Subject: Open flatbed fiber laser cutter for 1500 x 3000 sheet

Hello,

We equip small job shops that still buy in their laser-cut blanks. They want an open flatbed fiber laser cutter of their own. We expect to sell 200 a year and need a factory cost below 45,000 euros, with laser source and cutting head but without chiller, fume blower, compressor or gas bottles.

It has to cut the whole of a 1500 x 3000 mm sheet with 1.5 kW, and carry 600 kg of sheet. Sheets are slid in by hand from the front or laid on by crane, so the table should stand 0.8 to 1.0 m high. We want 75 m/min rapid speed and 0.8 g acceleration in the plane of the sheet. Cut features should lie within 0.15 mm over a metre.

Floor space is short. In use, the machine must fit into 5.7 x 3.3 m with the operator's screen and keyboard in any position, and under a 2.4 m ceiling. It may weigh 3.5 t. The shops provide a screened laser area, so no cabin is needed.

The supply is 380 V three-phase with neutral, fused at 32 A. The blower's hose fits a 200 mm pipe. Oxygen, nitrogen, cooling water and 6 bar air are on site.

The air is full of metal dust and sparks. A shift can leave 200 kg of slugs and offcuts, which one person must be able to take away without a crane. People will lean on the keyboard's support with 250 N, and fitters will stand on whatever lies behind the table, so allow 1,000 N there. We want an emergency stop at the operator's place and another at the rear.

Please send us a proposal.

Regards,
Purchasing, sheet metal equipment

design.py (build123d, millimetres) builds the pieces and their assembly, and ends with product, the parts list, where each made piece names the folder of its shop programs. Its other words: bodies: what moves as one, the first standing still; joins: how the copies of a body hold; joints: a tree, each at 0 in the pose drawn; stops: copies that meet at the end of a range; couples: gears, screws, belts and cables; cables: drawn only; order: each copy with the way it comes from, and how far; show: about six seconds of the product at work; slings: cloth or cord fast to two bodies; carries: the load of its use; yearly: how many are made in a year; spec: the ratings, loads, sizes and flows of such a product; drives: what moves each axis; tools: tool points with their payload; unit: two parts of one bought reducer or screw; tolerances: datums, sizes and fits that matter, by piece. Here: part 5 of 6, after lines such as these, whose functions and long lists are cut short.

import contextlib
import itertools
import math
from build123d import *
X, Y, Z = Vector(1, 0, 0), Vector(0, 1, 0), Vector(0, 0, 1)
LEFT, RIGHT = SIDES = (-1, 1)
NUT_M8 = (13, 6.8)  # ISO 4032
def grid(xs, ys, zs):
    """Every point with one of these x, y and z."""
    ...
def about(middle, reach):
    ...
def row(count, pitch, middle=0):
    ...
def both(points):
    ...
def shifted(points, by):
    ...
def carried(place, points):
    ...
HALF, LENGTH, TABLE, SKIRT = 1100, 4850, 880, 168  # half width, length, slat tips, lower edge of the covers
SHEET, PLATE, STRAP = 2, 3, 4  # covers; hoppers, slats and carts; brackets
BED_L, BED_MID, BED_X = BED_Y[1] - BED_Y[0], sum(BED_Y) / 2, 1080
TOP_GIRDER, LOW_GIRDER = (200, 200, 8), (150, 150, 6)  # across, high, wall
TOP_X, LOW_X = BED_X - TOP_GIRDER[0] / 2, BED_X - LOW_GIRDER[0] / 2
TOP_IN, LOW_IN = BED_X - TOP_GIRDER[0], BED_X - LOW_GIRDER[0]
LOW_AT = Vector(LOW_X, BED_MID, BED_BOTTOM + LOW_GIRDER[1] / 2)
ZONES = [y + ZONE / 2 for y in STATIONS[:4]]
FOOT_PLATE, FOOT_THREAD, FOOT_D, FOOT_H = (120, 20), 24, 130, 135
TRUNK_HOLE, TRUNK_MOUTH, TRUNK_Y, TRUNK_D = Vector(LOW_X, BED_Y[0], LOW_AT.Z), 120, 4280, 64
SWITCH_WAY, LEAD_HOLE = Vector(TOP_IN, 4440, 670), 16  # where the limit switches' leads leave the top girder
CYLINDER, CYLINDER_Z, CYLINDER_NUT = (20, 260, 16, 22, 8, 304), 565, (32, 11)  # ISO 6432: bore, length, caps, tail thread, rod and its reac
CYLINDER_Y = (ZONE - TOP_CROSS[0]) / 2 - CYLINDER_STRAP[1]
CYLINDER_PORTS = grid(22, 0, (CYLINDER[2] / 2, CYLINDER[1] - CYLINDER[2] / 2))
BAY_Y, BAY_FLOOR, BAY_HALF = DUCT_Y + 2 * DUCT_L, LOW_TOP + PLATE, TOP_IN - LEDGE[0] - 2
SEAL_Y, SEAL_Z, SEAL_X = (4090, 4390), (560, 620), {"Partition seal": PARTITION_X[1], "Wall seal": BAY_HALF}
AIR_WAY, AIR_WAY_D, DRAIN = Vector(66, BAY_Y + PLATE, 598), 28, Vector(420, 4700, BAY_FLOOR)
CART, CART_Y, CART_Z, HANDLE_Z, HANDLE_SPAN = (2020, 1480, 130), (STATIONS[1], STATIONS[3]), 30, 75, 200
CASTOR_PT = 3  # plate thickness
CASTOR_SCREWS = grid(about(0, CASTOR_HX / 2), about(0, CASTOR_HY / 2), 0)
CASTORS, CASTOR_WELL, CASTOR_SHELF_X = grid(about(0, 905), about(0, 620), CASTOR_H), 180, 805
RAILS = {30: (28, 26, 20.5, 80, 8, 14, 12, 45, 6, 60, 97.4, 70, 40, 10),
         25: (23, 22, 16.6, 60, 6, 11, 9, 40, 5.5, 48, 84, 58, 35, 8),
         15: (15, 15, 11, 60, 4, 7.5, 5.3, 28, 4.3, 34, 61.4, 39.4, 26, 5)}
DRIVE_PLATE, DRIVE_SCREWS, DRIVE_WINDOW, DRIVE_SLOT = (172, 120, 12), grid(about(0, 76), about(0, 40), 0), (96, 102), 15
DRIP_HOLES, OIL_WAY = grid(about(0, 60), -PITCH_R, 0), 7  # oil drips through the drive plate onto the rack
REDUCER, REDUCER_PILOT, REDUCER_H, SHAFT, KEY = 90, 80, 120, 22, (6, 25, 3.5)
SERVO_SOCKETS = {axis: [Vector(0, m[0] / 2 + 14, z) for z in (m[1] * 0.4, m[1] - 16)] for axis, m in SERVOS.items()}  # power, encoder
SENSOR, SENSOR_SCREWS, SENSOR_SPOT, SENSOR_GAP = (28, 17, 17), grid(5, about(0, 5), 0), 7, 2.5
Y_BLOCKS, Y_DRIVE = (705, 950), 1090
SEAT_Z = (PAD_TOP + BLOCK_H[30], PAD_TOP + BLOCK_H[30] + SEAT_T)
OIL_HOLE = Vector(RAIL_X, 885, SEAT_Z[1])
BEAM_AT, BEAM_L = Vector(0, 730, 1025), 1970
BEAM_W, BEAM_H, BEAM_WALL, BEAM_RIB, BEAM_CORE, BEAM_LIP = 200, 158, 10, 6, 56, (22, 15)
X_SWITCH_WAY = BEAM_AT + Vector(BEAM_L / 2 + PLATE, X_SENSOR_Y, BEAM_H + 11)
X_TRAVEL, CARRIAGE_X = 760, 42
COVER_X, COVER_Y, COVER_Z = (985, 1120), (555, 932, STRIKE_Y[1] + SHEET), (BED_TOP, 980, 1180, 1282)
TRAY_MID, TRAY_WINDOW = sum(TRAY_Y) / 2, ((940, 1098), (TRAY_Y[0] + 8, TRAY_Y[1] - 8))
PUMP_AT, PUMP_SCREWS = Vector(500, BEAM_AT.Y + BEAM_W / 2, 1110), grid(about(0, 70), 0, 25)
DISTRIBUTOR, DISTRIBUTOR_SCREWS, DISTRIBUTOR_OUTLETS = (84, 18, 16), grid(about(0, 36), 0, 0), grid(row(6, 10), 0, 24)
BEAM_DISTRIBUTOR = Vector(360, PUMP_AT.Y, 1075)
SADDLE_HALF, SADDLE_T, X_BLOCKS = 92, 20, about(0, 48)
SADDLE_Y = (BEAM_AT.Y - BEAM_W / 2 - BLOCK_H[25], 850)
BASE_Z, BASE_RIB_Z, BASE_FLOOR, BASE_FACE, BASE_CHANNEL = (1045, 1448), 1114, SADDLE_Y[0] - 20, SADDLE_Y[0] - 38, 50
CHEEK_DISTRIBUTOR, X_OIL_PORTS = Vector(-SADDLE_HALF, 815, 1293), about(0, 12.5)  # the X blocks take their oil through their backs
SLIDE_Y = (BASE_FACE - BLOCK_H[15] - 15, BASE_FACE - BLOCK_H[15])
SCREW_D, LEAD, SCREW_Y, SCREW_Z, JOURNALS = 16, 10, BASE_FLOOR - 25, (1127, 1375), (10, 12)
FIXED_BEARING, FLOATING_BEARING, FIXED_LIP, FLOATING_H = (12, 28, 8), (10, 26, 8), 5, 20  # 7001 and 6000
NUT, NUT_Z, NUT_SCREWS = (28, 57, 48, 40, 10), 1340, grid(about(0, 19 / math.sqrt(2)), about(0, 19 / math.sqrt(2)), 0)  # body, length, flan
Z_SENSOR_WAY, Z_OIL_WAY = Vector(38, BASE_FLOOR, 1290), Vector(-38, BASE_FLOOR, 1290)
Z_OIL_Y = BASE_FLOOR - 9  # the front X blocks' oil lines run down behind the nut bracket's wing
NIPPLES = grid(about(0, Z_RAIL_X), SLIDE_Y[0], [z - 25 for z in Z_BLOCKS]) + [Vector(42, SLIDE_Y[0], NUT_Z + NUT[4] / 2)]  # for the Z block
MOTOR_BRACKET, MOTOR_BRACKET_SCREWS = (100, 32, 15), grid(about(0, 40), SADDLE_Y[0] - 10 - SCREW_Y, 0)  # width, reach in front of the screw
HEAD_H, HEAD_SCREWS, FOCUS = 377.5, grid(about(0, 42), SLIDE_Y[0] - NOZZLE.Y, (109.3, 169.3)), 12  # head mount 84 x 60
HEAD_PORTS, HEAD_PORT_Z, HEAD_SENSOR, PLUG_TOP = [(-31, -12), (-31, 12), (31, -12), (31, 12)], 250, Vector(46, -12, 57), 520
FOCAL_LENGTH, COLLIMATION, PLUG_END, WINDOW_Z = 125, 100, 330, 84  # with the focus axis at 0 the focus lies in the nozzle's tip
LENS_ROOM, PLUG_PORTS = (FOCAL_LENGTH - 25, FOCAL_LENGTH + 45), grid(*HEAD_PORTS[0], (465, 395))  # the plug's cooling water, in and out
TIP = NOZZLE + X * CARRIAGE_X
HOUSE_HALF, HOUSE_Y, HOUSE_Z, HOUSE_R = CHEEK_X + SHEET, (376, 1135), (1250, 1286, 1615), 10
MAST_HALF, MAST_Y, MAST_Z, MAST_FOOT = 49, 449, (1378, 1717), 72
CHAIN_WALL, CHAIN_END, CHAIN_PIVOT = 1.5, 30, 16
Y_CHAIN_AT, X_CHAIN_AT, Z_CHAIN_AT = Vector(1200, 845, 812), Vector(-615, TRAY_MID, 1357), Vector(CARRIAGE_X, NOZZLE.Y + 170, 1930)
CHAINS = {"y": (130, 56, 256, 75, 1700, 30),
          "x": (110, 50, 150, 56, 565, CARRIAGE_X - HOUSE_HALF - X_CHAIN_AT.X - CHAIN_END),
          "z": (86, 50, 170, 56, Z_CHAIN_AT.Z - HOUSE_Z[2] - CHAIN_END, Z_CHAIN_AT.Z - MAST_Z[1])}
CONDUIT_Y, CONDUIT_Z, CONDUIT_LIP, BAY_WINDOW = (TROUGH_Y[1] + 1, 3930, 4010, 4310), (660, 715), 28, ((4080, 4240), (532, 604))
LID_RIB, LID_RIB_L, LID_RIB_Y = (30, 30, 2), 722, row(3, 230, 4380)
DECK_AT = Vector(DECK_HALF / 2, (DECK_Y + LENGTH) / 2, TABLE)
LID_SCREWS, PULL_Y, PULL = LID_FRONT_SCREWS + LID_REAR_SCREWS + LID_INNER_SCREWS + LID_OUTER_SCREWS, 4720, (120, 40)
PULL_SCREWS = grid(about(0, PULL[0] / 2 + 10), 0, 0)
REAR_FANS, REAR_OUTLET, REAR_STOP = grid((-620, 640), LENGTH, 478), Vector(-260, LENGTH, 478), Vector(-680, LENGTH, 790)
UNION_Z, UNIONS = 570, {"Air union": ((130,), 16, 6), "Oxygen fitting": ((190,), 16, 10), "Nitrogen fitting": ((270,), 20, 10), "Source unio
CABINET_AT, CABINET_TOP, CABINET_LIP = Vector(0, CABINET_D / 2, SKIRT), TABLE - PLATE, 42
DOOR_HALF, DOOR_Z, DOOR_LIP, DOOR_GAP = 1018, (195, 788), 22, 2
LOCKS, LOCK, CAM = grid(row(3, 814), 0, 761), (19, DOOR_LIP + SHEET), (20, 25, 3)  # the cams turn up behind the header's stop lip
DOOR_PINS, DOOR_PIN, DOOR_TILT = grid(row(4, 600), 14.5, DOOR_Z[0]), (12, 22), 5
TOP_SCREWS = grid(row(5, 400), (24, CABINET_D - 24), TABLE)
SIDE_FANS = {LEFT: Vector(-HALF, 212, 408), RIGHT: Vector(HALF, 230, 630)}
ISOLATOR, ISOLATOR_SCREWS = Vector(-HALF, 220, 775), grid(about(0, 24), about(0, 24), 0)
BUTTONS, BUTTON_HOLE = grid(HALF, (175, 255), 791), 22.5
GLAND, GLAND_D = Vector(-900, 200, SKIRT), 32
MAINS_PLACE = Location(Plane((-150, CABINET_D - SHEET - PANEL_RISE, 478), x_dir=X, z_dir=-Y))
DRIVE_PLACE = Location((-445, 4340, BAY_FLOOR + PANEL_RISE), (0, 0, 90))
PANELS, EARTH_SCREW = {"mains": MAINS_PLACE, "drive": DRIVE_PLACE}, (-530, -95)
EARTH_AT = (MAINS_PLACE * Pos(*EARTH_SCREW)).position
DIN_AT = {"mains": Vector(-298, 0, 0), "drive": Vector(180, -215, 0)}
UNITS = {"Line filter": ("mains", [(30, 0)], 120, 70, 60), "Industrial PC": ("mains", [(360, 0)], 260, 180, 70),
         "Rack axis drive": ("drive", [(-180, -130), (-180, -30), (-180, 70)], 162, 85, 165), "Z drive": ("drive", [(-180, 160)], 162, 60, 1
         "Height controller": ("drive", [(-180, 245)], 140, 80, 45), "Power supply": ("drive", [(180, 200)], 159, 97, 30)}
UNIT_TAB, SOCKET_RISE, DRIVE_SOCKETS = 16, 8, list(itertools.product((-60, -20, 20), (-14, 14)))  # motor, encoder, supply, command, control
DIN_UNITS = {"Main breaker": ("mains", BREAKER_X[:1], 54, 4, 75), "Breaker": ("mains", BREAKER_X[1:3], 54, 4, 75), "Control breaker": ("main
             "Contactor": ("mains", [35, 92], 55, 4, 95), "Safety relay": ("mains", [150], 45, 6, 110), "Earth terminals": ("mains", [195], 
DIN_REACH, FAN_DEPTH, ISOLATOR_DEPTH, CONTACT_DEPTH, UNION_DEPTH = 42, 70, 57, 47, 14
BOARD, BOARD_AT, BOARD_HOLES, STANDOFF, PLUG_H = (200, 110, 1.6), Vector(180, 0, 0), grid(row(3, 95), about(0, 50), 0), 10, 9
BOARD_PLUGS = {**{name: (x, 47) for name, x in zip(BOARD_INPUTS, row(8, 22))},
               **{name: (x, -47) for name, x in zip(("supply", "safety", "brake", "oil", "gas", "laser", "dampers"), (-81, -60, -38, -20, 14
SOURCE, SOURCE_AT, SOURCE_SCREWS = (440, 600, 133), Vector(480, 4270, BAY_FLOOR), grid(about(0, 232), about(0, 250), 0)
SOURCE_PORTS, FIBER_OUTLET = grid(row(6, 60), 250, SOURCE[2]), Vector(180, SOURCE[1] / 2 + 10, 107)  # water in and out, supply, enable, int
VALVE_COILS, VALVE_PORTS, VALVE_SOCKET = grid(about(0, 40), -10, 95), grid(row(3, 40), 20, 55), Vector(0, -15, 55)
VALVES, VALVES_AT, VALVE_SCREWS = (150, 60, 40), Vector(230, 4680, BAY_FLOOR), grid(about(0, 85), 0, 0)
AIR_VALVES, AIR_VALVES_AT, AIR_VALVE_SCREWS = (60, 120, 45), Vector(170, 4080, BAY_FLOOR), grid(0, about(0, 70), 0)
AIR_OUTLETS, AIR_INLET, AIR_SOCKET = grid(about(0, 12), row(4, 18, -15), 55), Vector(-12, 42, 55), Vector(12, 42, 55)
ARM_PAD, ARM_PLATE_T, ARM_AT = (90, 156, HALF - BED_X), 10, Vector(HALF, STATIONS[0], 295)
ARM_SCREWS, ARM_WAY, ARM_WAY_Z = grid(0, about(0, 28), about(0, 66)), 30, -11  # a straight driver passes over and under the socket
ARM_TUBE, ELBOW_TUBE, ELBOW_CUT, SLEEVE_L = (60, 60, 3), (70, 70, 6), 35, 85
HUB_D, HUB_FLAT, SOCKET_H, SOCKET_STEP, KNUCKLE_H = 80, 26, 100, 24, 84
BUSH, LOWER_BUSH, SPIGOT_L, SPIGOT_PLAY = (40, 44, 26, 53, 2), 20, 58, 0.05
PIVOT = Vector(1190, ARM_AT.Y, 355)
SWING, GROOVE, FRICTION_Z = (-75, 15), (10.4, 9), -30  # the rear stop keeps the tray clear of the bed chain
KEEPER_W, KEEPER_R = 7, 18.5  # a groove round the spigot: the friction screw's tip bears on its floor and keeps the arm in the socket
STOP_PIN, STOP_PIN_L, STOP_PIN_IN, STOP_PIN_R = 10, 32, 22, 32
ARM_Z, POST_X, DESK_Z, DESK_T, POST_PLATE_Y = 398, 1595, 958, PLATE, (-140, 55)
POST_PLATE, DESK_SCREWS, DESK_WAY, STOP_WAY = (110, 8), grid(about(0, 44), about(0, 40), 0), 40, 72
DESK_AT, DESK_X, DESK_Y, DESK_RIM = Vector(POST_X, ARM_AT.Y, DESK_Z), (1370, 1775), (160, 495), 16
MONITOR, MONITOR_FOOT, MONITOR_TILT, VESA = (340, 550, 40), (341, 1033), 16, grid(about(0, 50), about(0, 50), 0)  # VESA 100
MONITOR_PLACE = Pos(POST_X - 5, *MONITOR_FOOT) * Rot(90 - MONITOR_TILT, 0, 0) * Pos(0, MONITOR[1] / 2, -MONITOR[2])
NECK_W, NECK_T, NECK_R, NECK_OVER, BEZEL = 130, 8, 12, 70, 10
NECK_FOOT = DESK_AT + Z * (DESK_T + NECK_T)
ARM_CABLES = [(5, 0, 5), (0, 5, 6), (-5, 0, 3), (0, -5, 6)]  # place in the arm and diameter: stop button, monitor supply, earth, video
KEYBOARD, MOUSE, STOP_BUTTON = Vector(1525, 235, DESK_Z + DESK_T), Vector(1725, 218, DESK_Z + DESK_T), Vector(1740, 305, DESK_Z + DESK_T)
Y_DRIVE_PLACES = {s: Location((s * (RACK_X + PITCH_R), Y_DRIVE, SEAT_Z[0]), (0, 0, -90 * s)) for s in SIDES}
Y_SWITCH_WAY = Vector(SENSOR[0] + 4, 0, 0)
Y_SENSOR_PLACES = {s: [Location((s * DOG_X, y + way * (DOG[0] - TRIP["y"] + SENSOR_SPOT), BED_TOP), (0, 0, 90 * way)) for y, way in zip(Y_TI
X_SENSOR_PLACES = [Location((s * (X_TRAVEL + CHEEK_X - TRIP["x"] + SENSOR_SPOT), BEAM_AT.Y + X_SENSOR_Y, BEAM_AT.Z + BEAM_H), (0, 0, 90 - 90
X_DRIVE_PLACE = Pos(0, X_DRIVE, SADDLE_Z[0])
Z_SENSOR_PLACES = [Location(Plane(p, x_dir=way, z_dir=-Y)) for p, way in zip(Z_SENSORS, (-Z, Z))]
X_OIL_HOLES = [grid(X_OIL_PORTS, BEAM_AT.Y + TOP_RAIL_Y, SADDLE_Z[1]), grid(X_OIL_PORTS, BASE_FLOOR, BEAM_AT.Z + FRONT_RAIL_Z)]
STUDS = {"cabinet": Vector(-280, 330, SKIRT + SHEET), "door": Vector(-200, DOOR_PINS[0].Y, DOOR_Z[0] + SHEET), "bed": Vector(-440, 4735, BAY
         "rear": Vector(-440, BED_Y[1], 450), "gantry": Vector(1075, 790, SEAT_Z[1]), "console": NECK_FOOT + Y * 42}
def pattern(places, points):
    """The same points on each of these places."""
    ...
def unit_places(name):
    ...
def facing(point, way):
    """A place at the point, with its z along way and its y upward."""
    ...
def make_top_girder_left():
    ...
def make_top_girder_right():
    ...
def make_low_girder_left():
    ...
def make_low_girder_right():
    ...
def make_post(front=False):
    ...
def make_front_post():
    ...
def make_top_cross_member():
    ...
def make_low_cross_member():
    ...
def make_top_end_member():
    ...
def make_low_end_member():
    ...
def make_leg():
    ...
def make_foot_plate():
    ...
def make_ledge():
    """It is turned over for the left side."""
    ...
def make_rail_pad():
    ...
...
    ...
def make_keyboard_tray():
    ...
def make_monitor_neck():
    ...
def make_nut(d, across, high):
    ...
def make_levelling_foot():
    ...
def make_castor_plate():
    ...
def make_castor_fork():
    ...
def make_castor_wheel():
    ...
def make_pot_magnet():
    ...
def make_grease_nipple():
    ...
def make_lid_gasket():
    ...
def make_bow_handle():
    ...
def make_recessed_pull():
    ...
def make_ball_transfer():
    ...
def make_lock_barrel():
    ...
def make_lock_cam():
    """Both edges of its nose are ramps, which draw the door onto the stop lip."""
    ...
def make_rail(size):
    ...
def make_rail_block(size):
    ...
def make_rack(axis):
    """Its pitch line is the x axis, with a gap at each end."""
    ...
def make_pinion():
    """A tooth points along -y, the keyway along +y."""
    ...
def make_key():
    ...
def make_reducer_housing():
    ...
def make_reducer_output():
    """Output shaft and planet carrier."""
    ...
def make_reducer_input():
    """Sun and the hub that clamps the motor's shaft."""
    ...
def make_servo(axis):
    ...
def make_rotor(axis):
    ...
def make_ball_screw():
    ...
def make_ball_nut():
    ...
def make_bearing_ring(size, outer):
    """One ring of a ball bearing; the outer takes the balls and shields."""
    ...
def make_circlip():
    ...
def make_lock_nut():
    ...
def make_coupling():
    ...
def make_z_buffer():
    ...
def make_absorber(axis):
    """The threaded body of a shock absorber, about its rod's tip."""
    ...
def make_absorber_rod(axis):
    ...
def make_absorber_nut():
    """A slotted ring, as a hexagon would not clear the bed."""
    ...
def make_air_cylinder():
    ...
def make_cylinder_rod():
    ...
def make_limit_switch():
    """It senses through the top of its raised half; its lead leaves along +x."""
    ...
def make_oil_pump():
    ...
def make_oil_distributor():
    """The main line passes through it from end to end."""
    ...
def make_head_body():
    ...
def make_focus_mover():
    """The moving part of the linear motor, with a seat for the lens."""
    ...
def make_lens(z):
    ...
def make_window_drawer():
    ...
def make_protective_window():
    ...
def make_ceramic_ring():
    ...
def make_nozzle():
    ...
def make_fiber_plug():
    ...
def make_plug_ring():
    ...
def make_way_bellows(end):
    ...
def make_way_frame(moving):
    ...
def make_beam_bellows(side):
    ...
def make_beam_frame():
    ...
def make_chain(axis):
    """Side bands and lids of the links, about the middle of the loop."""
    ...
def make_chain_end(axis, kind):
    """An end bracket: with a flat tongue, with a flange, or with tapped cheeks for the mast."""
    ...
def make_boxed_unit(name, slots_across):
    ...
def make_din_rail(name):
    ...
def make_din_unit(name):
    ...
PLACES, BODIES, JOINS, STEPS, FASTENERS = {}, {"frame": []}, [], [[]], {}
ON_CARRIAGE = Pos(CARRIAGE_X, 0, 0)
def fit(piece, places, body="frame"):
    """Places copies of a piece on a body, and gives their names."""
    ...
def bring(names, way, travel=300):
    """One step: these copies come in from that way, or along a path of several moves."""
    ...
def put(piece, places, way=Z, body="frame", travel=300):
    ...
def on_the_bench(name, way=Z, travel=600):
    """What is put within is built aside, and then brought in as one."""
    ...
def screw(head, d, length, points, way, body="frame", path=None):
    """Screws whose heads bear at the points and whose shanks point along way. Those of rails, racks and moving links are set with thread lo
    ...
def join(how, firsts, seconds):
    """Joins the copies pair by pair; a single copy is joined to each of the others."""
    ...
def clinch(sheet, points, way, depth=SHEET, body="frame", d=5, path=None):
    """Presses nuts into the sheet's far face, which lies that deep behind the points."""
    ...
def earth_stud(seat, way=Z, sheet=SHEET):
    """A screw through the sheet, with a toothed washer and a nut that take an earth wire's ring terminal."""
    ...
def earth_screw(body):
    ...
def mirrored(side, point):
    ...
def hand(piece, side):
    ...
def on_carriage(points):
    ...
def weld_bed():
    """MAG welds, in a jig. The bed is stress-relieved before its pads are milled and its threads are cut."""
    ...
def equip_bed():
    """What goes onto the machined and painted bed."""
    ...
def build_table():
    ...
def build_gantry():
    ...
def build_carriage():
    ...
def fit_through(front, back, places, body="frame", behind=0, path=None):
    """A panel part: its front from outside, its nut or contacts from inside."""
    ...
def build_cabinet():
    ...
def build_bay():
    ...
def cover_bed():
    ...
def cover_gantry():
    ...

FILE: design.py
def build_console():
    body, bend = "console", Vector(POST_X - ELBOW_CUT, ARM_AT.Y, ARM_Z)
    with on_the_bench("arm bracket", X):
        plate = put("Arm plate", ARM_AT)
        stub = put("Arm stub", ARM_AT + X * ARM_PLATE_T, X)
        socket = put("Arm socket", PIVOT, X)
        join("weld", stub, plate + socket)
        join("press", put("Lower arm bush", PIVOT + Z * (BUSH[4] - SPIGOT_L)) + put("Arm bush", PIVOT), socket)
    screw("Cap", 8, 25, shifted(ARM_SCREWS, ARM_AT + X * ARM_PLATE_T), -X)
    put("Arm sleeve", facing(Vector(BED_X - LOW_GIRDER[2], ARM_AT.Y, ARM_AT.Z + ARM_WAY_Z), -X), [-X * 88, -Z * 38, -Y * 200])
    with on_the_bench("arm"):
        knuckle = put("Arm knuckle", PIVOT + Z * BUSH[4], body=body)
        line = [knuckle, put("Arm tube", Vector(PIVOT.X + HUB_FLAT, ARM_AT.Y, ARM_Z), X, body), put("Elbow sleeve", bend - X * SLEEVE_L, X, body),
                put("Elbow gore", Location(bend, (0, -45, 0)), X, body),
                put("Elbow sleeve", Location(Plane((POST_X, ARM_AT.Y, ARM_Z + ELBOW_CUT + SLEEVE_L), x_dir=-Z, z_dir=-X)), Z, body),
                put("Arm upright", Location((POST_X, ARM_AT.Y, DESK_Z - POST_PLATE[1] - UPRIGHT_L), (0, -90, 0)), Z, body), put("Post plate", DESK_AT, Z, body)]
        for pair in zip(line, line[1:]):
            join("weld", *pair)
        join("press", put("Stop pin", PIVOT + Vector(0, STOP_PIN_R, BUSH[4] + STOP_PIN_IN - STOP_PIN_L), -Z, body, 40), knuckle)
    put("Friction screw", facing(PIVOT + Vector(0, -KEEPER_R - 20, FRICTION_Z), -Y), -Y, travel=30)
    put("Lead grommet", facing(DESK_AT + Vector(ARM_TUBE[1] / 2, 0, -POST_PLATE[1] - STOP_WAY), X), X, body, 20)
    tray = put("Keyboard tray", DESK_AT, Z, body)
    put("Monitor neck", DESK_AT, Z, body)
    earth_screw(body)
    screw("Cap", 6, 20, shifted(DESK_SCREWS, DESK_AT - Z * POST_PLATE[1]), Z, body)
    join("snap", put("Clamp grommet", NECK_FOOT, Z, body, 30), line[-1])
    fit_through("Stop button", "Stop contacts", [Pos(STOP_BUTTON)], body, DESK_T - SHEET)
    front = MONITOR_PLACE.z_axis.direction
    bring(fit("Monitor", MONITOR_PLACE, body) + fit("Screen", MONITOR_PLACE, body), front)
    screw("Button", 4, 16, carried(MONITOR_PLACE, shifted(VESA, -Z * NECK_T)), front, body)
    join("rests", put("Keyboard", KEYBOARD, Z, body, 40) + put("Mouse", MOUSE, Z, body, 40), tray)

def close_up():
    locks, tilt = [facing(p, -Y) for p in LOCKS], math.radians(DOOR_TILT)
    with on_the_bench("front door", [Vector(0, -math.sin(tilt), math.cos(tilt)) * (DOOR_PIN[1] + 2), -Y * 300]):
        put("Front door", Vector(0, 0, DOOR_Z[0]))
        earth_stud(STUDS["door"])
        put("Door pin", DOOR_PINS, -Z, travel=30)
        screw("Button", 6, 10, shifted(DOOR_PINS, Z * SHEET), -Z)
        fit_through("Lock barrel", "Lock nut M19", locks, behind=SHEET + 4)
    STEPS[-1][-1]["turn"] = {"at": Vector(0, 2 * SHEET, DOOR_Z[0]), "axis": X, "angle": DOOR_TILT}  # set on its pins, then tipped shut
    put("Lock cam", [place * Pos(0, 0, -LOCK[1]) for place in locks], [Y * 60, Z * 300])
    screw("Button", 4, 10, shifted(LOCKS, Y * (LOCK[1] + CAM[2])), -Y)
    put("Cabinet top", Vector(0, CABINET_AT.Y, TABLE))
    screw("Sunk", 3, 8, TOP_SCREWS, -Z)
    for side in SIDES:
        with on_the_bench(hand("lid", side)):
            lid, pull = put("Deck lid", mirrored(side, DECK_AT)), Vector(side * DECK_AT.X, PULL_Y, TABLE)
            join("weld", put("Lid rib", grid(side * DECK_AT.X, LID_RIB_Y, TABLE - SHEET - LID_RIB[1] / 2), -Z), lid)
            clinch(lid, shifted(PULL_SCREWS, pull), -Z, d=4)
            join("glue", put("Lid gasket", mirrored(side, DECK_AT), -Z), lid)
            put("Recessed pull", pull)
            screw("Button", 4, 6, shifted(PULL_SCREWS, pull + Z * 1.5), -Z)
    screw("Button", 5, 10, both(LID_SCREWS), -Z)
    for cart_number, y in enumerate(CART_Y, 1):
        body, castors = f"cart {cart_number}", shifted(CASTORS, Y * y)
        with on_the_bench(body, -X, 2300):
            cart = put("Scrap cart", Vector(0, y, CART_Z), body=body)
            join("weld", put("Castor shelf", [Location((0, y, CART_Z), (0, 0, turn)) for turn in (0, 180)], Z, body), cart)
            for k, p in enumerate(castors, 1):
                bring(fit("Castor plate", p, body) + fit("Castor fork", p, f"{body} swivel {k}") + fit("Castor wheel", p, f"{body} wheel {k}"), -Z, 120)
            bolts = pattern([Pos(p) for p in castors], CASTOR_SCREWS)
            screw("Button", 8, 16, shifted(bolts, Z * PLATE), -Z, body)
            for k, way in enumerate((-Y, Y)):  # the nuts pass beside the forks
                put("Nut M8", shifted(bolts[k::2], -Z * (CASTOR_PT + NUT_M8[1])), [-Z * 20, way * 18, -Z * 100], body)
            put("Bow handle", facing(Vector(-CART[0] / 2, y, HANDLE_Z), -X), -X, body)
            screw("Button", 6, 12, grid(PLATE - CART[0] / 2, about(y, HANDLE_SPAN / 2), HANDLE_Z), -X, body, [X * 250, Z * 150])


HEAD_PARTS = ("Cutting head", "Focus mover", "Focus lens", "Collimator", "Window drawer", "Protective window", "Ceramic ring", "Nozzle")
for stage in (weld_bed, equip_bed, build_table, build_cabinet, build_bay, cover_bed, build_gantry, build_carriage, cover_gantry, build_console, close_up):
    stage()


def copies(piece, shape):
    return [place * shape for place in PLACES[piece]]


# ================================================================ cables and hoses
CABLES = []
POWER, MOTOR, ENCODER, SIGNAL, EARTH = "black rubber", "#e07818 rubber", "#27708a rubber", "#77797c rubber", "green and yellow rubber"
FIBER, WATER, GAS, OIL, AIR = "#e6c419 rubber", "#2a6fd0 rubber", "#dcdcdc rubber", "#c9a85a rubber", "#7fb4d8 rubber"
LANE, BAY_Z, MAINS_Z = 11, sum(SEAL_Z) / 2, 690  # pitch of the cables in a chain; heights at which they cross the rear compartment and the cabinet
SEAL_LANES = row(10, 15, 4308)  # beside the chain's cables: the trunk's above, the compartment's own below
FIBER_R = {"frame": 200, "gantry": 100, "carriage": 100, "slide": 100}  # the fiber's least radius where it lies still; the gantry's covers have room for no more
FIBER_RISE_X, RISE_X = (1029, 979), 1066  # where it and the others rise into the tray


def cable(d, finish, *runs, least=None):
    """A cable along runs of (body, corner, corner, ...). It bends at four diameters' radius, or at a corner's fourth number, and at no less than least gives for that body."""
    least = least or {}
    corners = [(body, Vector(*tuple(c)[:3]), max((*c, 4 * d)[3], least.get(body, 0))) for body, *points in runs for c in points]
    for k in range(len(corners) - 1, 0, -1):  # in the bed it runs along the walls, not across the corner
        (body, a, _), b = corners[k - 1], corners[k][1]
        if body == corners[k][0] == "frame" and min(abs(b.X - a.X), abs(b.Y - a.Y)) > 80:
            corners.insert(k, (body, Vector(a.X, b.Y, max(a.Z, b.Z)), max(4 * d, least.get(body, 0))))
    corners = [c for k, c in enumerate(corners) if k == 0 or (c[1] - corners[k - 1][1]).length > 0.01]
    legs = [b[1] - a[1] for a, b in zip(corners, corners[1:])]
    ways = [leg.normalized() for leg in legs]
    needs = [0] + [max(0.5, c[2] * math.tan(math.radians(a.get_angle(b)) / 2)) for c, a, b in zip(corners[1:], ways, ways[1:])] + [0]
    room = [min(1, leg.length / max(a + b, 0.01)) for leg, a, b in zip(legs, needs, needs[1:])]
    through = [[corners[0][0], corners[0][1], ways[0]]]
    for k, (body, point, _) in enumerate(corners[1:], 1):
        reach = needs[k] * min(room[k - 1:k + 1])
        for way, sense in zip(ways[k - 1:k + 1], SIDES):
            if (point + way * reach * sense - through[-1][1]).length > 0.5:
                through.append([body, point + way * reach * sense, way])
    CABLES.append({"d": d, "finish": finish, "through": through})


def at(place, *point):
    return (place * Pos(*point)).position


def level(point, z):
    return Vector(point.X, point.Y, z)


def rising(port, z=BAY_Z):
    """From a socket straight up to the height at which the cables cross."""
    return [port, level(port, z)]


def falling(port, z=BAY_Z):
    return rising(port, z)[::-1]


def unit_port(name, end, across=0):
    panel, _, length, _, high = UNITS[name]
    return at(PANELS[panel] * unit_places(name)[0], end * (length / 2 - 9), across, high + SOCKET_RISE)


def drive_port(drive, socket):
    """Drives 0 to 3 are Y right, Y left, X and Z; sockets 0 to 5 are motor, encoder, supply, command, control supply and stop."""
    name = "Z drive" if drive == 3 else "Rack axis drive"
    return at(DRIVE_PLACE * unit_places(name)[drive % 3], *DRIVE_SOCKETS[socket], UNITS[name][4] + SOCKET_RISE)


def din_port(name, copy, end, along=0, reach=60):
    """A terminal of a unit on a DIN rail, and the corner in front of it."""
    panel, xs = DIN_UNITS[name][:2]
    return [at(PANELS[panel] * Pos(DIN_AT[panel]), xs[copy] + along, end * (DIN_REACH + out), 22) for out in (0, reach)]


def terminal(pole, end=1, reach=30):
    port, corner = din_port("Terminal row", 0, end, row(21, 8)[pole], reach)
    return [port, corner, level(corner, BAY_Z)]


def board_port(name):
    return at(DRIVE_PLACE * Pos(BOARD_AT), *BOARD_PLUGS[name], STANDOFF + BOARD[2] + PLUG_H)


def stud(name):
    """The corner above an earth point, and its screw."""
    return [STUDS[name] + Z * 45, STUDS[name] + Z * 5]


def union(piece, k=0):
    port = Vector(UNIONS[piece][0][k], LENGTH - UNION_DEPTH, UNION_Z)
    return [port, port - Y * 100]


def across(seal, y, z):
    """Straight through one of the rear compartment's seals, from left to right."""
    return grid(about(SEAL_X[seal], 70), y, z)


def to_the_wet_side(k):
    return across("Partition seal", SEAL_LANES[k], BAY_Z - LANE)


def over_the_bed(lane, tier, start):
    """From the rear compartment, through the side cover, the conduit and the bed chain, into the right end cover."""
    x, y, radius = Y_CHAIN_AT.X + lane * LANE, sum(BAY_WINDOW[0]) / 2 + lane * LANE, CHAINS["y"][2] - tier * LANE
    low, high, turn = Y_CHAIN_AT.Z - radius, Y_CHAIN_AT.Z + radius, Y_CHAIN_AT.Y - radius
    seals = [p for seal, wall in SEAL_X.items() if start[-1].X < wall for p in across(seal, y, BAY_Z + tier * LANE)]
    return [("frame", *start, *seals, (LOW_IN + 40, y, low), (x, y, low, 60), (x, Y_CHAIN_AT.Y + CHAINS["y"][4], low)),
            ("gantry", (x, turn, low, radius), (x, turn, high, radius), (x, TRAY_MID + lane * LANE, high))]


def along_the_beam(lane, tier):
    """From the right end cover up into the tray and through the beam chain, into the carriage's cover."""
    y, radius = TRAY_MID + lane * LANE, CHAINS["x"][2] - tier * LANE
    foot, head = FIBER_RISE_X if (lane, tier) == (0, -1) else [RISE_X + tier * LANE] * 2
    low, high, turn = X_CHAIN_AT.Z - radius, X_CHAIN_AT.Z + radius, X_CHAIN_AT.X - radius
    return [("gantry", (foot, y, Y_CHAIN_AT.Z + CHAINS["y"][2] + tier * LANE), (head, y, low), (turn, y, low, radius), (turn, y, high, radius)),
            ("carriage", (CARRIAGE_X - HOUSE_HALF - CHAIN_END, y, high))]


def on_the_carriage(lane, tier, start, x, *rest):
    z = X_CHAIN_AT.Z + CHAINS["x"][2] - tier * LANE
    return [*over_the_bed(lane, -tier, start), *along_the_beam(lane, tier), ("carriage", (CARRIAGE_X + x, TRAY_MID + lane * LANE, z), *rest)]


def to_the_head(lane, tier, start, aside, along, *rest):
    """On through the upright chain and the mast."""
    x, radius = CARRIAGE_X + aside, CHAINS["z"][2] - along
    back, front, top = Z_CHAIN_AT.Y + radius, Z_CHAIN_AT.Y - radius, Z_CHAIN_AT.Z + radius
    return [*on_the_carriage(lane, tier, start, aside, (x, back, X_CHAIN_AT.Z + CHAINS["x"][2] - tier * LANE + 50, 80), (x, back, top, radius), (x, front, top, radius)),
            ("slide", (x, front, MAST_Z[1]), *[TIP + Vector(p) for p in rest])]


def through_the_trunk(k, start, end):
    """From the cabinet, through the lower right girder, up into the rear compartment: nine cables round a tenth."""
    x, off = LOW_X + 20 * (k < 9) * math.cos(k * math.tau / 9), 20 * (k < 9) * math.sin(k * math.tau / 9)
    y, z, high = CABINET_AT.Y - 2 * off, LOW_AT.Z - off, BAY_Z + LANE
    seals = [p for seal, wall in SEAL_X.items() if end[0].X < wall for p in across(seal, SEAL_LANES[k], high)]
    return "frame", *start, (start[-1].X, y, start[-1].Z), (x, y, start[-1].Z), (x, y, z), (x, TRUNK_Y + off, z), (x, TRUNK_Y + off, high), *seals[::-1], *end


def to_the_console(k, finish, start, *rest):
    """From the cabinet, through the girder's side, the swivel and the arm."""
    u, v, d = ARM_CABLES[k]
    x, y, z = LOW_X + 3 * v, ARM_AT.Y + v, ARM_AT.Z + ARM_WAY_Z - u
    cable(d, finish, ("frame", *start, (start[-1].X, 120, start[-1].Z), (x, 120, start[-1].Z), (x, 120, z), (x, y, z), (PIVOT.X + u, y, z, 18)),
          ("console", (PIVOT.X + u, y, ARM_Z - u, 18), (POST_X + u, y, ARM_Z - u, 50), *[Vector(POST_X + u, y, 0) + Vector(p) for p in rest]))


def wire_cabinet():
    switch = ISOLATOR + X * ISOLATOR_DEPTH
    main, drives, laser, control = [[din_port(name, k, end) for end in SIDES] for name, k in (("Main breaker", 0), ("Breaker", 0), ("Breaker", 1), ("Control breaker", 0))]
    main[1] = din_port("Main breaker", 0, 1, reach=70)
    earths = [din_port("Earth terminals", 0, -1, u, 40 + 10 * k) for k, u in enumerate(row(4, 8))]
    cable(16, POWER, ("frame", level(GLAND, 60), level(GLAND, switch.Z - 15), switch + Vector(60, 0, -15), switch - Z * 15))
    cable(4, EARTH, ("frame", level(GLAND, 60), level(GLAND, EARTH_AT.Z), at(MAINS_PLACE, *EARTH_SCREW, 50), at(MAINS_PLACE, *EARTH_SCREW, 10)))
    cable(16, POWER, ("frame", switch + Z * 15, switch + Vector(130, 0, 15), level(main[1][1], switch.Z + 15), main[1][0]))
    breakers = (("Main breaker", 0), ("Breaker", 0), ("Breaker", 1), ("Control breaker", 0))
    for (feeder, branch), (k, pole) in itertools.product(zip(breakers, breakers[1:]), enumerate(row(4, 13.5))):  # single cores of 6 mm2, from pole to pole
        cable(5, POWER, ("frame", *din_port(*feeder, -1, pole, 25 + 8 * k), *din_port(*branch, -1, pole, 25 + 8 * k)[::-1]))
    cable(12, POWER, ("frame", *laser[1], *din_port("Contactor", 1, 1)[::-1]))
    filter_in, filter_out = unit_port("Line filter", LEFT), unit_port("Line filter", RIGHT)
    for start, port, z in ((drives[1], filter_in, MAINS_Z - 60), (din_port("Contactor", 0, 1), filter_out, MAINS_Z - 40)):
        cable(10, POWER, ("frame", start[0], level(start[1], z), level(port - Y * 60, z), port - Y * 60, port))
    for k in (0, 1):
        cable(4, SIGNAL, ("frame", *din_port("Safety relay", 0, 1, -10 - 8 * k, 35 - 10 * k), *din_port("Contactor", k, 1, 12, 35 - 10 * k)[::-1]))
    computer = [[port, port - Y * 40, level(port - Y * 40, MAINS_Z + 15 * k)] for k, port in enumerate(unit_port("Industrial PC", RIGHT, v) for v in row(4, 40))]
    supplies = [[port, level(corner, MAINS_Z + 12 * k)] for k, (port, corner) in enumerate(din_port("Control breaker", 0, 1, u) for u in row(5, 10))]
    cable(7, POWER, ("frame", *supplies[0], level(unit_port("Industrial PC", LEFT) - Y * 50, MAINS_Z), unit_port("Industrial PC", LEFT) - Y * 50, unit_port("Industrial PC", LEFT)))
    for start, (side, fan) in zip(supplies[1:], SIDE_FANS.items()):
        cable(5, POWER, ("frame", *start, (fan.X - side * 150, fan.Y, start[1].Z), fan - X * side * 150, fan - X * side * FAN_DEPTH))
    for k, button in enumerate(BUTTONS):  # drives on, and reset
        port, corner = din_port("Safety relay", 0, 1, 7 * k)
        cable(4, SIGNAL, ("frame", port, level(corner, button.Z), button - X * 200, button - X * CONTACT_DEPTH))
    socket = at(MONITOR_PLACE, 0, -125, 0) - DESK_AT
    corner = Vector(0, 0, DESK_Z + socket.Z + socket.Y * math.tan(math.radians(MONITOR_TILT)))
    for k, finish, start in ((1, POWER, supplies[3]), (3, SIGNAL, computer[0])):
        to_the_console(k, finish, start, corner, (0, socket.Y, DESK_Z + socket.Z))
    over, nut = (p - Vector(POST_X + ARM_CABLES[2][0], ARM_AT.Y, 0) for p in stud("console"))
    to_the_console(2, EARTH, earths[0], Z * over.Z, over, nut)
    for (port, corner), name in zip(earths[1:], ("cabinet", "door")):
        cable(4, EARTH, ("frame", port, corner, level(corner - Y * 60, stud(name)[0].Z), *stud(name)))
    out, stop = Vector(0, 0, DESK_Z - POST_PLATE[1] - STOP_WAY), STOP_BUTTON - level(DESK_AT, CONTACT_DEPTH + DESK_T - SHEET)
    relay = [din_port("Safety relay", 0, -1, u, 90 + 8 * k) for k, u in enumerate(row(5, 8))]
    to_the_console(0, SIGNAL, relay[0], out, out + X * 90, level(stop, out.Z), stop)
    source = [falling(p + SOURCE_AT + Z * SOCKET_RISE) for p in SOURCE_PORTS]
    rear_stop = REAR_STOP - Y * CONTACT_DEPTH
    for k, (d, finish, start, end) in enumerate((
            (12, POWER, din_port("Contactor", 0, -1, 0, 115), terminal(0, -1, 40)[::-1]), (12, POWER, din_port("Contactor", 1, -1, 0, 100), source[2]), (8, POWER, supplies[4], terminal(8, -1)[::-1]),
            (7, ENCODER, computer[1], falling(drive_port(0, 3))), (10, SIGNAL, computer[2], falling(board_port("control"))), (6, SIGNAL, relay[1], falling(board_port("safety"))),
            (6, SIGNAL, relay[2], source[4]), (6, SIGNAL, relay[3], falling(drive_port(0, 5))), (5, SIGNAL, relay[4], [*falling(rear_stop - Y * 90), rear_stop]),
            (5, EARTH, earths[3], terminal(20, -1)[::-1]))):
        cable(d, finish, through_the_trunk(k, start, end))


def wire_bay():
    source, valves = shifted(SOURCE_PORTS, SOURCE_AT + Z * SOCKET_RISE), shifted(VALVE_PORTS, VALVES_AT)
    for k in range(4):
        cable(8, POWER, ("frame", *terminal(1 + k), *falling(drive_port(k, 2))))
    cable(6, POWER, ("frame", *terminal(12), *falling(drive_port(0, 4))))
    for socket, finish in ((3, ENCODER), (4, POWER), (5, SIGNAL)):  # bus, control supply and stop run from drive to drive
        for k in range(3):
            cable(6, finish, ("frame", *rising(drive_port(k, socket) + Y * 8, BAY_Z - 35), *falling(drive_port(k + 1, socket) - Y * 8, BAY_Z - 35)))
    controller = unit_port("Height controller", RIGHT, 15)
    cable(6, ENCODER, ("frame", *rising(drive_port(3, 3) + Y * 8, BAY_Z - 35), *falling(controller - X * 8, BAY_Z - 35)))
    cable(6, ENCODER, ("frame", *rising(controller), *to_the_wet_side(0), *falling(VALVES_AT + VALVE_SOCKET)))
    cable(6, ENCODER, ("frame", *rising(VALVES_AT + VALVE_SOCKET - Y * 5), *falling(source[5])))
    cable(5, EARTH, ("frame", *terminal(19), level(stud("bed")[0], BAY_Z), stud("bed")[1]))
    cable(4, EARTH, ("frame", *terminal(16), *falling(STUDS["rear"] - Y * 45), STUDS["rear"] - Y * 5))
    cable(6, POWER, ("frame", *terminal(9), *falling(unit_port("Power supply", LEFT))))
    for aside, port in zip(about(0, 15), (board_port("supply"), unit_port("Height controller", RIGHT, -15))):
        cable(5, SIGNAL, ("frame", *rising(unit_port("Power supply", RIGHT, aside), BAY_Z - 100), *falling(port, BAY_Z - 100)))
    for k, fan in enumerate(REAR_FANS):
        cable(5, POWER, ("frame", *terminal(10 + k, 1 - 2 * k), *to_the_wet_side(1) * k, *falling(fan - Y * 130), fan - Y * FAN_DEPTH))
    coils = shifted(VALVE_COILS, VALVES_AT)
    for k, (name, port) in enumerate((("gas", coils[0]), ("gas", coils[1]), ("laser", source[3]), ("dampers", AIR_VALVES_AT + AIR_SOCKET))):
        cable(5, SIGNAL, ("frame", *rising(board_port(name)), *to_the_wet_side(2 + k), *falling(port)))
    for d, finish, start, port in ((10, WATER, union("Source union"), source[0]), (10, WATER, union("Source union", 1), source[1]), (10, GAS, union("Oxygen fitting"), valves[0]),
                                   (10, GAS, union("Nitrogen fitting"), valves[2]), (6, AIR, union("Air union"), AIR_VALVES_AT + AIR_INLET)):
        cable(d, finish, ("frame", *start, *falling(port, UNION_Z)))
    for k, (y, port) in enumerate(itertools.product(ZONES, CYLINDER_PORTS)):  # two air tubes to each damper's cylinder
        way, port = AIR_WAY + X.rotate(Axis.Y, 45 * k) * 6, at(facing(Vector(0, y + CYLINDER_Y, CYLINDER_Z), -Y), *port)
        outlet = AIR_VALVES_AT + AIR_OUTLETS[k]
        cable(4, AIR, ("frame", *rising(outlet, way.Z), (way.X, outlet.Y, way.Z), (way.X, port.Y, way.Z, 12), (way.X, port.Y, port.Z, 12), port))
    for side, k in itertools.product(SIDES, (0, 1)):
        place, z = Y_SENSOR_PLACES[side][k], SWITCH_WAY.Z + 4 * k - 2
        hole, inside = at(place, Y_SWITCH_WAY.X, 0, 10), Vector(side * (BAY_HALF - 40), SWITCH_WAY.Y, z)
        cable(4, SIGNAL, ("frame", at(place, SENSOR[0] / 2, 0, 10), (*hole, 12), level(hole, z), (hole.X, SWITCH_WAY.Y, z), inside, level(inside, BAY_Z),
                          *to_the_wet_side(6 + k)[::-1] * (side == RIGHT), *falling(board_port(hand(f"y{k}", side)))))


def lay_oil_lines():
    """The pump feeds a distributor on the beam and, through the beam chain, one on the carriage. The Z blocks and the ball nut have nipples."""
    beam, cheek = facing(BEAM_DISTRIBUTOR, Y), facing(CHEEK_DISTRIBUTOR + X * CARRIAGE_X, X)
    (beam_out, beam_in), (_, cheek_in) = (carried(place, grid(about(0, DISTRIBUTOR[0] / 2), 0, DISTRIBUTOR[2] / 2)) for place in (beam, cheek))
    cable(6, OIL, ("gantry", Vector(PUMP_AT.X - 58, beam_out.Y, beam_out.Z), beam_out))
    y, z = TRAY_MID - 3 * LANE, X_CHAIN_AT.Z + CHAINS["x"][2] - LANE
    cable(6, OIL, ("gantry", beam_in, beam_in - X * 30, (beam_in.X - 30, 920, beam_in.Z + 4), (RISE_X - 60, 920, beam_in.Z + 4), (RISE_X - 60, y, beam_in.Z + 4)), *along_the_beam(-3, 1),
          ("carriage", (cheek_in.X + 20, y, z), (cheek_in.X, y, cheek_in.Z), cheek_in))
    outlets = sorted(carried(beam, DISTRIBUTOR_OUTLETS), key=lambda p: p.X)
    for side, (*blocks, rack) in zip(SIDES, (outlets[:3], outlets[3:][::-1])):
        def run(outlet, y, end):
            return outlet, Vector(outlet.X, y, outlet.Z), Vector(outlet.X, y, PUMP_AT.Z - 74), Vector(end.X, y, PUMP_AT.Z - 74)

        for outlet, way, y in zip(blocks, SIDES, Y_BLOCKS):
            hole = mirrored(side, OIL_HOLE + Y * 2.5 * way)
            nipple = Vector(hole.X, y - way * RAILS[30][10] / 2, SEAT_Z[0] - 12)
            cable(4, OIL, ("gantry", *run(outlet, hole.Y, hole), level(hole, nipple.Z), nipple))
        drip = mirrored(side, at(Y_DRIVE_PLACES[RIGHT], *DRIP_HOLES[1]))
        *_, turn = way = run(rack, OIL_HOLE.Y + 10, drip)
        cable(4, OIL, ("gantry", *way, level(turn, drip.Z + 45), drip + Z * 45, drip - Z * 17))
    outlets = sorted(carried(cheek, DISTRIBUTOR_OUTLETS), key=lambda p: p.Y)
    drip, way = at(ON_CARRIAGE * X_DRIVE_PLACE, *DRIP_HOLES[0]), Z_OIL_WAY + X * CARRIAGE_X
    cable(4, OIL, ("carriage", outlets[0], (drip.X + 6, outlets[0].Y, outlets[0].Z, 12), level(drip, outlets[0].Z - 10), drip - Z * DRIVE_PLATE[2]))
    for k, (top, front) in enumerate(zip(*(on_carriage(holes) for holes in X_OIL_HOLES))):
        cable(4, OIL, ("carriage", outlets[3 + k], level(top, outlets[3 + k].Z), top - Z * SADDLE_T))
        outlet, x, y, z = outlets[1 + k], way.X - 14 + 2 * k, Z_OIL_Y, way.Z + 5 * k - 2.5
        cable(4, OIL, ("carriage", outlet, (x, outlet.Y, z, 12), (x, way.Y + 60, z), (way.X, way.Y + 35, z), (way.X, y - 5 * k, z, 12), (way.X, y - 5 * k, front.Z, 12), (front.X, y - 5 * k, front.Z, 12),
                       (front.X, SADDLE_Y[0], front.Z)))
    nipple = on_carriage(NIPPLES)[-1]
    cable(4, OIL, ("slide", (nipple.X, SLIDE_Y[1], nipple.Z), (nipple.X, SCREW_Y, nipple.Z), (CARRIAGE_X + NUT[2] / 2, SCREW_Y, nipple.Z)))


def wire_gantry():
    core = BEAM_AT + Z * BEAM_H / 2
    bay, top = sum(COVER_X) / 2, Y_CHAIN_AT.Z + CHAINS["y"][2]
    for socket, (d, finish, tier) in enumerate(((10, MOTOR, 1), (7, ENCODER, -1))):
        right, left = (at(Y_DRIVE_PLACES[side] * Pos(0, 0, REDUCER_H), *SERVO_SOCKETS["y"][socket]) for side in (RIGHT, LEFT))
        z, y = top - tier * LANE, core.Y + tier * LANE
        cable(d, finish, *over_the_bed(5, tier, rising(drive_port(0, socket))), ("gantry", (COVER_X[1] - 5, TRAY_MID + 5 * LANE, z), right + X * 40, right))
        cable(d, finish, *over_the_bed(-5, tier, rising(drive_port(1, socket))),
              ("gantry", (bay, TRAY_MID - 5 * LANE, z), (bay, y, core.Z), (left.X - 45, y, core.Z), left - X * 45, left))
        x, z = (at(ON_CARRIAGE * X_DRIVE_PLACE * Pos(0, 0, REDUCER_H), *SERVO_SOCKETS["x"][socket]), Vector(CARRIAGE_X, SCREW_Y, BASE_Z[1] + MOTOR_BRACKET[2]) + SERVO_SOCKETS["z"][socket])
        cable(d, finish, *on_the_carriage(3, tier, rising(drive_port(2, socket)), 70, x + Y * 70, x))
        cable(d - 2, finish, *on_the_carriage(2, tier, rising(drive_port(3, socket)), 60 + tier * 8, (z.X + 60 + tier * 8, z.Y + 120, z.Z + 10), z + Y * 50, z))
    for k, (side, place, z_place) in enumerate(zip(SIDES, X_SENSOR_PLACES, Z_SENSOR_PLACES)):
        lead, z = at(place, SENSOR[0] / 2, 0, X_SWITCH_WAY.Z - BEAM_AT.Z - BEAM_H), top - side * LANE
        crossing = [(bay - 20, core.Y, core.Z + 15), (20 - bay, core.Y, core.Z + 15)] * (side == LEFT)
        cable(4, SIGNAL, *over_the_bed(-4, side, rising(board_port(f"x{k}"))), ("gantry", (bay - 20, TRAY_MID - 4 * LANE, z), *crossing, (side * (bay - 20), lead.Y, lead.Z), lead))
        lead, way = at(ON_CARRIAGE * z_place, SENSOR[0] / 2, 0, 6), Z_SENSOR_WAY + Vector(CARRIAGE_X + 2.5 * side, 0, 0)
        cable(4, SIGNAL, *on_the_carriage(1, side, rising(board_port(f"z{k}")), 80 + 3 * side, (CARRIAGE_X + 80 + 3 * side, way.Y + 50, BASE_Z[1] - 100), way + Y * 50, (way.X, lead.Y, way.Z, 12), lead))
    brake = Vector(CARRIAGE_X, SCREW_Y, BASE_Z[1] + MOTOR_BRACKET[2]) + SERVO_SOCKETS["z"][0] - X * 5
    cable(4, SIGNAL, *on_the_carriage(4, 1, rising(board_port("brake")), -60, (brake.X - 55, brake.Y + 120, brake.Z + 10), brake + Y * 50, brake))
    pump = PUMP_AT + Vector(58, 40, 0)
    cable(5, SIGNAL, *over_the_bed(-3, 1, rising(board_port("oil"))), ("gantry", (bay - 40, TRAY_MID - 3 * LANE, top - LANE), (bay - 40, pump.Y, pump.Z), pump))
    cable(5, EARTH, *over_the_bed(-3, -1, terminal(18)), ("gantry", (STUDS["gantry"].X, TRAY_MID - 3 * LANE, top + LANE), level(STUDS["gantry"], top + LANE), stud("gantry")[1]))
    ports = [(x, y, HEAD_PORT_Z) for x, y in HEAD_PORTS]
    starts = (union("Head union"), union("Head union", 1), rising(VALVES_AT + VALVE_PORTS[1]), rising(unit_port("Height controller", LEFT, 15)))
    for (d, finish, lane, tier), start, port in zip(((8, WATER, -2, 1), (8, WATER, -2, -1), (10, GAS, -1, 1), (7, SIGNAL, -1, -1)), starts, [tuple(PLUG_PORTS[0]), *ports[1:]]):
        cable(d, finish, *to_the_head(lane, tier, start, *port[:2], port))
    cable(8, WATER, ("slide", TIP + PLUG_PORTS[1], TIP + Vector(ports[0])))  # the water cools the fiber plug first, and then the head
    outlet = SOURCE_AT + FIBER_OUTLET
    turn = outlet + Y * FIBER_R["frame"]
    cable(8, FIBER, *to_the_head(0, -1, [outlet, turn, turn + Vector(-2 * FIBER_R["frame"] - 10, 0, 90)], 0, 0, (0, 0, PLUG_TOP)), least=FIBER_R)
    cable(4, EARTH, *to_the_head(4, -1, terminal(17), -31, 0, (-43, 0, HEAD_H + 80), (-43, 0, 300), (-56, 0, 260), (-56, 0, 215), (-37, 0, 215)))
    cable(4, POWER, *to_the_head(0, 1, rising(unit_port("Height controller", LEFT, -15)), 31, 0, (43, 0, HEAD_H + 80), (43, 0, 200), HEAD_SENSOR + X * 20, HEAD_SENSOR))


for stage in (wire_cabinet, wire_bay, wire_gantry, lay_oil_lines):
    stage()


if __name__ == "__main__":
    assembly = Compound(children=[
        *copies("Front way bellows", make_way_bellows(0)),  # Front way bellows
        *copies("Rear way bellows", make_way_bellows(1)),  # Rear way bellows
        *copies("Beam bellows left", make_beam_bellows(LEFT)),  # Beam bellows left
        *copies("Beam bellows right", make_beam_bellows(RIGHT)),  # Beam bellows right
        *copies("Y chain", make_chain("y")),  # Y chain
        *copies("X chain", make_chain("x")),  # X chain
        *copies("Z chain", make_chain("z")),  # Z chain
        *copies("Low girder left", make_low_girder_left()),  # Low girder left
        *copies("Low girder right", make_low_girder_right()),  # Low girder right
        *copies("Low cross member", make_low_cross_member()),  # Low cross member
        *copies("Low end member", make_low_end_member()),  # Low end member
        *copies("Leg", make_leg()),  # Leg
        *copies("Foot plate", make_foot_plate()),  # Foot plate
        *copies("Front post", make_front_post()),  # Front post
        *copies("Post", make_post()),  # Post
        *copies("Cart roof", make_cart_roof()),  # Cart roof
        *copies("Cart guide", make_cart_guide()),  # Cart guide
        *copies("Cart stop", make_cart_stop()),  # Cart stop
        *copies("Fume duct", make_fume_duct()),  # Fume duct
        *copies("Duct cap", make_duct_cap()),  # Duct cap
        *copies("Fume branch", make_fume_branch()),  # Fume branch
        *copies("Top girder left", make_top_girder_left()),  # Top girder left
        *copies("Top girder right", make_top_girder_right()),  # Top girder right
        *copies("Top cross member", make_top_cross_member()),  # Top cross member
        *copies("Bay tray", make_bay_tray()),  # Bay tray

        *copies("Exhaust pipe", make_exhaust_pipe()),  # Exhaust pipe
        *copies("Top end member", make_top_end_member()),  # Top end member
        *copies("Hopper", make_hopper()),  # Hopper
        *copies("Port hood", make_port_hood()),  # Port hood
        *copies("Cross cap", make_cross_cap()),  # Cross cap
        *copies("Long cap", make_long_cap()),  # Long cap
        *copies("Damper", make_damper()),  # Damper
        *copies("Cylinder strap", make_cylinder_strap()),  # Cylinder strap
        *copies("Bay wall left", make_bay_wall_left()),  # Bay wall left
        *copies("Bay wall right", make_bay_wall_right()),  # Bay wall right
        *copies("Partition", make_partition()),  # Partition
        *copies("Ledge", make_ledge()),  # Ledge
        *copies("Loading sill", make_loading_sill()),  # Loading sill
        *copies("Rail pad", make_rail_pad()),  # Rail pad
        *copies("Rack pad", make_rack_pad()),  # Rack pad
        *copies("Arm pad", make_arm_pad()),  # Arm pad
        *copies("Slat carrier", make_slat_carrier()),  # Slat carrier
        *copies("Middle carrier", make_middle_carrier()),  # Middle carrier
        *copies("Frame bar", make_frame_bar()),  # Frame bar
        *copies("Slat", make_slat()),  # Slat
        *copies("Cabinet floor", make_cabinet_floor()),  # Cabinet floor
        *copies("Cabinet back", make_cabinet_back()),  # Cabinet back
        *copies("Way pocket", make_way_pocket()),  # Way pocket
        *copies("Cabinet end left", make_cabinet_end_left()),  # Cabinet end left
        *copies("Cabinet end right", make_cabinet_end_right()),  # Cabinet end right
        *copies("Cabinet sill", make_cabinet_sill()),  # Cabinet sill
        *copies("Cabinet header", make_cabinet_header()),  # Cabinet header
        *copies("Mains panel", make_mains_panel()),  # Mains panel
        *copies("Drive panel", make_drive_panel()),  # Drive panel
        *copies("Terminal board", make_terminal_board()),  # Terminal board
        *copies("Rear cover", make_rear_cover()),  # Rear cover
        *copies("Side cover front left", make_side_cover_front_left()),  # Side cover front left
        *copies("Side cover front right", make_side_cover_front_right()),  # Side cover front right
        *copies("Side cover rear left", make_side_cover_rear_left()),  # Side cover rear left
        *copies("Side cover rear right", make_side_cover_rear_right()),  # Side cover rear right
        *copies("Chain trough", make_chain_trough()),  # Chain trough
        *copies("Conduit", make_conduit()),  # Conduit
        *copies("Conduit top", make_conduit_top()),  # Conduit top
        *copies("Guard", make_guard()),  # Guard
        *copies("Stop block", make_stop_block()),  # Stop block
        *copies("Seat base left", make_seat_base_left()),  # Seat base left
        *copies("Seat riser", make_seat_riser()),  # Seat riser
        *copies("Seat top", make_seat_top()),  # Seat top
        *copies("Striker", make_striker()),  # Striker
        *copies("Cover stay", make_cover_stay()),  # Cover stay
        *copies("Switch dog", make_switch_dog()),  # Switch dog
        *copies("Jack block", make_jack_block()),  # Jack block
        *copies("Drive plate", make_drive_plate()),  # Drive plate
        *copies("End washer", make_end_washer()),  # End washer
        *copies("Seat base right", make_seat_base_right()),  # Seat base right
        *copies("Chain shelf", make_chain_shelf()),  # Chain shelf
        *copies("Beam", make_beam()),  # Beam
        *copies("Beam end plate", make_beam_end_plate()),  # Beam end plate
        *copies("Saddle", make_saddle()),  # Saddle
        *copies("Pinion guard", make_pinion_guard()),  # Pinion guard
        *copies("Z base", make_z_base()),  # Z base
        *copies("Cheek left", make_cheek_left()),  # Cheek left
        *copies("Cheek right", make_cheek_right()),  # Cheek right
        *copies("Nut bracket", make_nut_bracket()),  # Nut bracket
        *copies("Fixed block", make_fixed_block()),  # Fixed block
        *copies("Floating block", make_floating_block()),  # Floating block
        *copies("Bearing retainer", make_bearing_retainer()),  # Bearing retainer
        *copies("Motor bracket", make_motor_bracket()),  # Motor bracket
        *copies("Z slide", make_z_slide()),  # Z slide
        *copies("Chain mast", make_chain_mast()),  # Chain mast
        *copies("Cable tray", make_cable_tray()),  # Cable tray
        *copies("Tray arm", make_tray_arm()),  # Tray arm
        *copies("Tray lid", make_tray_lid()),  # Tray lid
        *copies("Cable hatch", make_cable_hatch()),  # Cable hatch
        *copies("Motor hood left", make_motor_hood_left()),  # Motor hood left
        *copies("End cover left", make_end_cover_left()),  # End cover left
        *copies("End insert", make_end_insert()),  # End insert
        *copies("Motor hood right", make_motor_hood_right()),  # Motor hood right
        *copies("End cover right", make_end_cover_right()),  # End cover right
        *copies("Carriage side left", make_carriage_side_left()),  # Carriage side left
        *copies("Carriage top", make_carriage_top()),  # Carriage top
        *copies("Cover lug", make_cover_lug()),  # Cover lug
        *copies("Front insert", make_front_insert()),  # Front insert
        *copies("Carriage side right", make_carriage_side_right()),  # Carriage side right
        *copies("Arm plate", make_arm_plate()),  # Arm plate
        *copies("Arm stub", make_arm_stub()),  # Arm stub
        *copies("Arm socket", make_arm_socket()),  # Arm socket
        *copies("Arm knuckle", make_arm_knuckle()),  # Arm knuckle
        *copies("Arm tube", make_arm_tube()),  # Arm tube
        *copies("Elbow sleeve", make_elbow_sleeve()),  # Elbow sleeve
        *copies("Elbow gore", make_elbow_gore()),  # Elbow gore
        *copies("Arm upright", make_arm_upright()),  # Arm upright
        *copies("Post plate", make_post_plate()),  # Post plate
        *copies("Keyboard tray", make_keyboard_tray()),  # Keyboard tray
        *copies("Monitor neck", make_monitor_neck()),  # Monitor neck
        *copies("Front door", make_front_door()),  # Front door
        *copies("Door pin", make_door_pin()),  # Door pin
        *copies("Cabinet top", make_cabinet_top()),  # Cabinet top
        *copies("Deck lid", make_deck_lid()),  # Deck lid
        *copies("Lid rib", make_lid_rib()),  # Lid rib
        *copies("Scrap cart", make_scrap_cart()),  # Scrap cart
        *copies("Castor shelf", make_castor_shelf()),  # Castor shelf
        *copies("Levelling foot", make_levelling_foot()),  # Levelling foot
        *copies("Foot nut", make_nut(FOOT_THREAD, 36, 21.5)),  # Foot nut
        *copies("Ball transfer", make_ball_transfer()),  # Ball transfer
        *copies("Castor plate", make_castor_plate()),  # Castor plate
        *copies("Castor fork", make_castor_fork()),  # Castor fork
        *copies("Castor wheel", make_castor_wheel()),  # Castor wheel
        *copies("Pot magnet", make_pot_magnet()),  # Pot magnet
        *copies("Lid gasket", make_lid_gasket()),  # Lid gasket
        *copies("Bow handle", make_bow_handle()),  # Bow handle
        *copies("Recessed pull", make_recessed_pull()),  # Recessed pull
        *copies("Lock barrel", make_lock_barrel()),  # Lock barrel
        *copies("Lock nut M19", make_nut(LOCK[0], 24, 4)),  # Lock nut M19
        *copies("Lock cam", make_lock_cam()),  # Lock cam
        *copies("Y rail", make_rail(30)),  # Y rail
        *copies("Y block", make_rail_block(30)),  # Y block
        *copies("X rail", make_rail(25)),  # X rail
        *copies("X block", make_rail_block(25)),  # X block
        *copies("Z rail", make_rail(15)),  # Z rail
        *copies("Z block", make_rail_block(15)),  # Z block
        *copies("Y rack", make_rack("y")),  # Y rack
        *copies("X rack", make_rack("x")),  # X rack
        *copies("Pinion", make_pinion()),  # Pinion
        *copies("Key", make_key()),  # Key
        *copies("Reducer housing", make_reducer_housing()),  # Reducer housing
        *copies("Reducer output", make_reducer_output()),  # Reducer output
        *copies("Reducer input", make_reducer_input()),  # Reducer input
        *copies("Y servo", make_servo("y")),  # Y servo
        *copies("Y servo rotor", make_rotor("y")),  # Y servo rotor
        *copies("X servo", make_servo("x")),  # X servo
        *copies("X servo rotor", make_rotor("x")),  # X servo rotor
        *copies("Z servo", make_servo("z")),  # Z servo
        *copies("Z servo rotor", make_rotor("z")),  # Z servo rotor
        *copies("Ball screw", make_ball_screw()),  # Ball screw
        *copies("Ball nut", make_ball_nut()),  # Ball nut
        *copies("Thrust bearing inner", make_bearing_ring(FIXED_BEARING, False)),  # Thrust bearing inner
        *copies("Thrust bearing outer", make_bearing_ring(FIXED_BEARING, True)),  # Thrust bearing outer
        *copies("End bearing inner", make_bearing_ring(FLOATING_BEARING, False)),  # End bearing inner
        *copies("End bearing outer", make_bearing_ring(FLOATING_BEARING, True)),  # End bearing outer
        *copies("Circlip", make_circlip()),  # Circlip
        *copies("Lock nut", make_lock_nut()),  # Lock nut
        *copies("Coupling", make_coupling()),  # Coupling
        *copies("Z buffer", make_z_buffer()),  # Z buffer
        *copies("Y absorber", make_absorber("y")),  # Y absorber
        *copies("Y absorber rod", make_absorber_rod("y")),  # Y absorber rod
        *copies("X absorber", make_absorber("x")),  # X absorber
        *copies("X absorber rod", make_absorber_rod("x")),  # X absorber rod
        *copies("Absorber nut", make_absorber_nut()),  # Absorber nut
        *copies("Damper cylinder", make_air_cylinder()),  # Damper cylinder
        *copies("Cylinder rod", make_cylinder_rod()),  # Cylinder rod
        *copies("Cylinder nut", make_nut(CYLINDER[3], *CYLINDER_NUT)),  # Cylinder nut
        *copies("Limit switch", make_limit_switch()),  # Limit switch
        *copies("Oil pump", make_oil_pump()),  # Oil pump
        *copies("Oil distributor", make_oil_distributor()),  # Oil distributor
        *copies("Grease nipple", make_grease_nipple()),  # Grease nipple
        *copies("Cutting head", make_head_body()),  # Cutting head
        *copies("Focus mover", make_focus_mover()),  # Focus mover
        *copies("Focus lens", make_lens(FOCAL_LENGTH)),  # Focus lens
        *copies("Collimator", make_lens(PLUG_END - COLLIMATION)),  # Collimator
        *copies("Window drawer", make_window_drawer()),  # Window drawer
        *copies("Protective window", make_protective_window()),  # Protective window
        *copies("Ceramic ring", make_ceramic_ring()),  # Ceramic ring
        *copies("Nozzle", make_nozzle()),  # Nozzle
        *copies("Fiber plug", make_fiber_plug()),  # Fiber plug
        *copies("Plug ring", make_plug_ring()),  # Plug ring
        *copies("Way end frame", make_way_frame(0)),  # Way end frame
        *copies("Way seat frame", make_way_frame(1)),  # Way seat frame
        *copies("Beam bellows frame", make_beam_frame()),  # Beam bellows frame
        *copies("Y chain tongue", make_chain_end("y", "tongue")),  # Y chain tongue
        *copies("X chain tongue", make_chain_end("x", "tongue")),  # X chain tongue
        *copies("X chain flange", make_chain_end("x", "flange")),  # X chain flange
        *copies("Z chain flange", make_chain_end("z", "flange")),  # Z chain flange
        *copies("Z chain mast", make_chain_end("z", "mast")),  # Z chain mast
        *copies("Mains rail", make_din_rail("mains")),  # Mains rail
        *copies("Drive rail", make_din_rail("drive")),  # Drive rail
        *copies("Main breaker", make_din_unit("Main breaker")),  # Main breaker
        *copies("Breaker", make_din_unit("Breaker")),  # Breaker
        *copies("Control breaker", make_din_unit("Control breaker")),  # Control breaker
        *copies("Earth terminals", make_din_unit("Earth terminals")),  # Earth terminals
        *copies("Contactor", make_din_unit("Contactor")),  # Contactor
        *copies("Safety relay", make_din_unit("Safety relay")),  # Safety relay
        *copies("Terminal row", make_din_unit("Terminal row")),  # Terminal row
        *copies("Line filter", make_boxed_unit("Line filter", 0)),  # Line filter
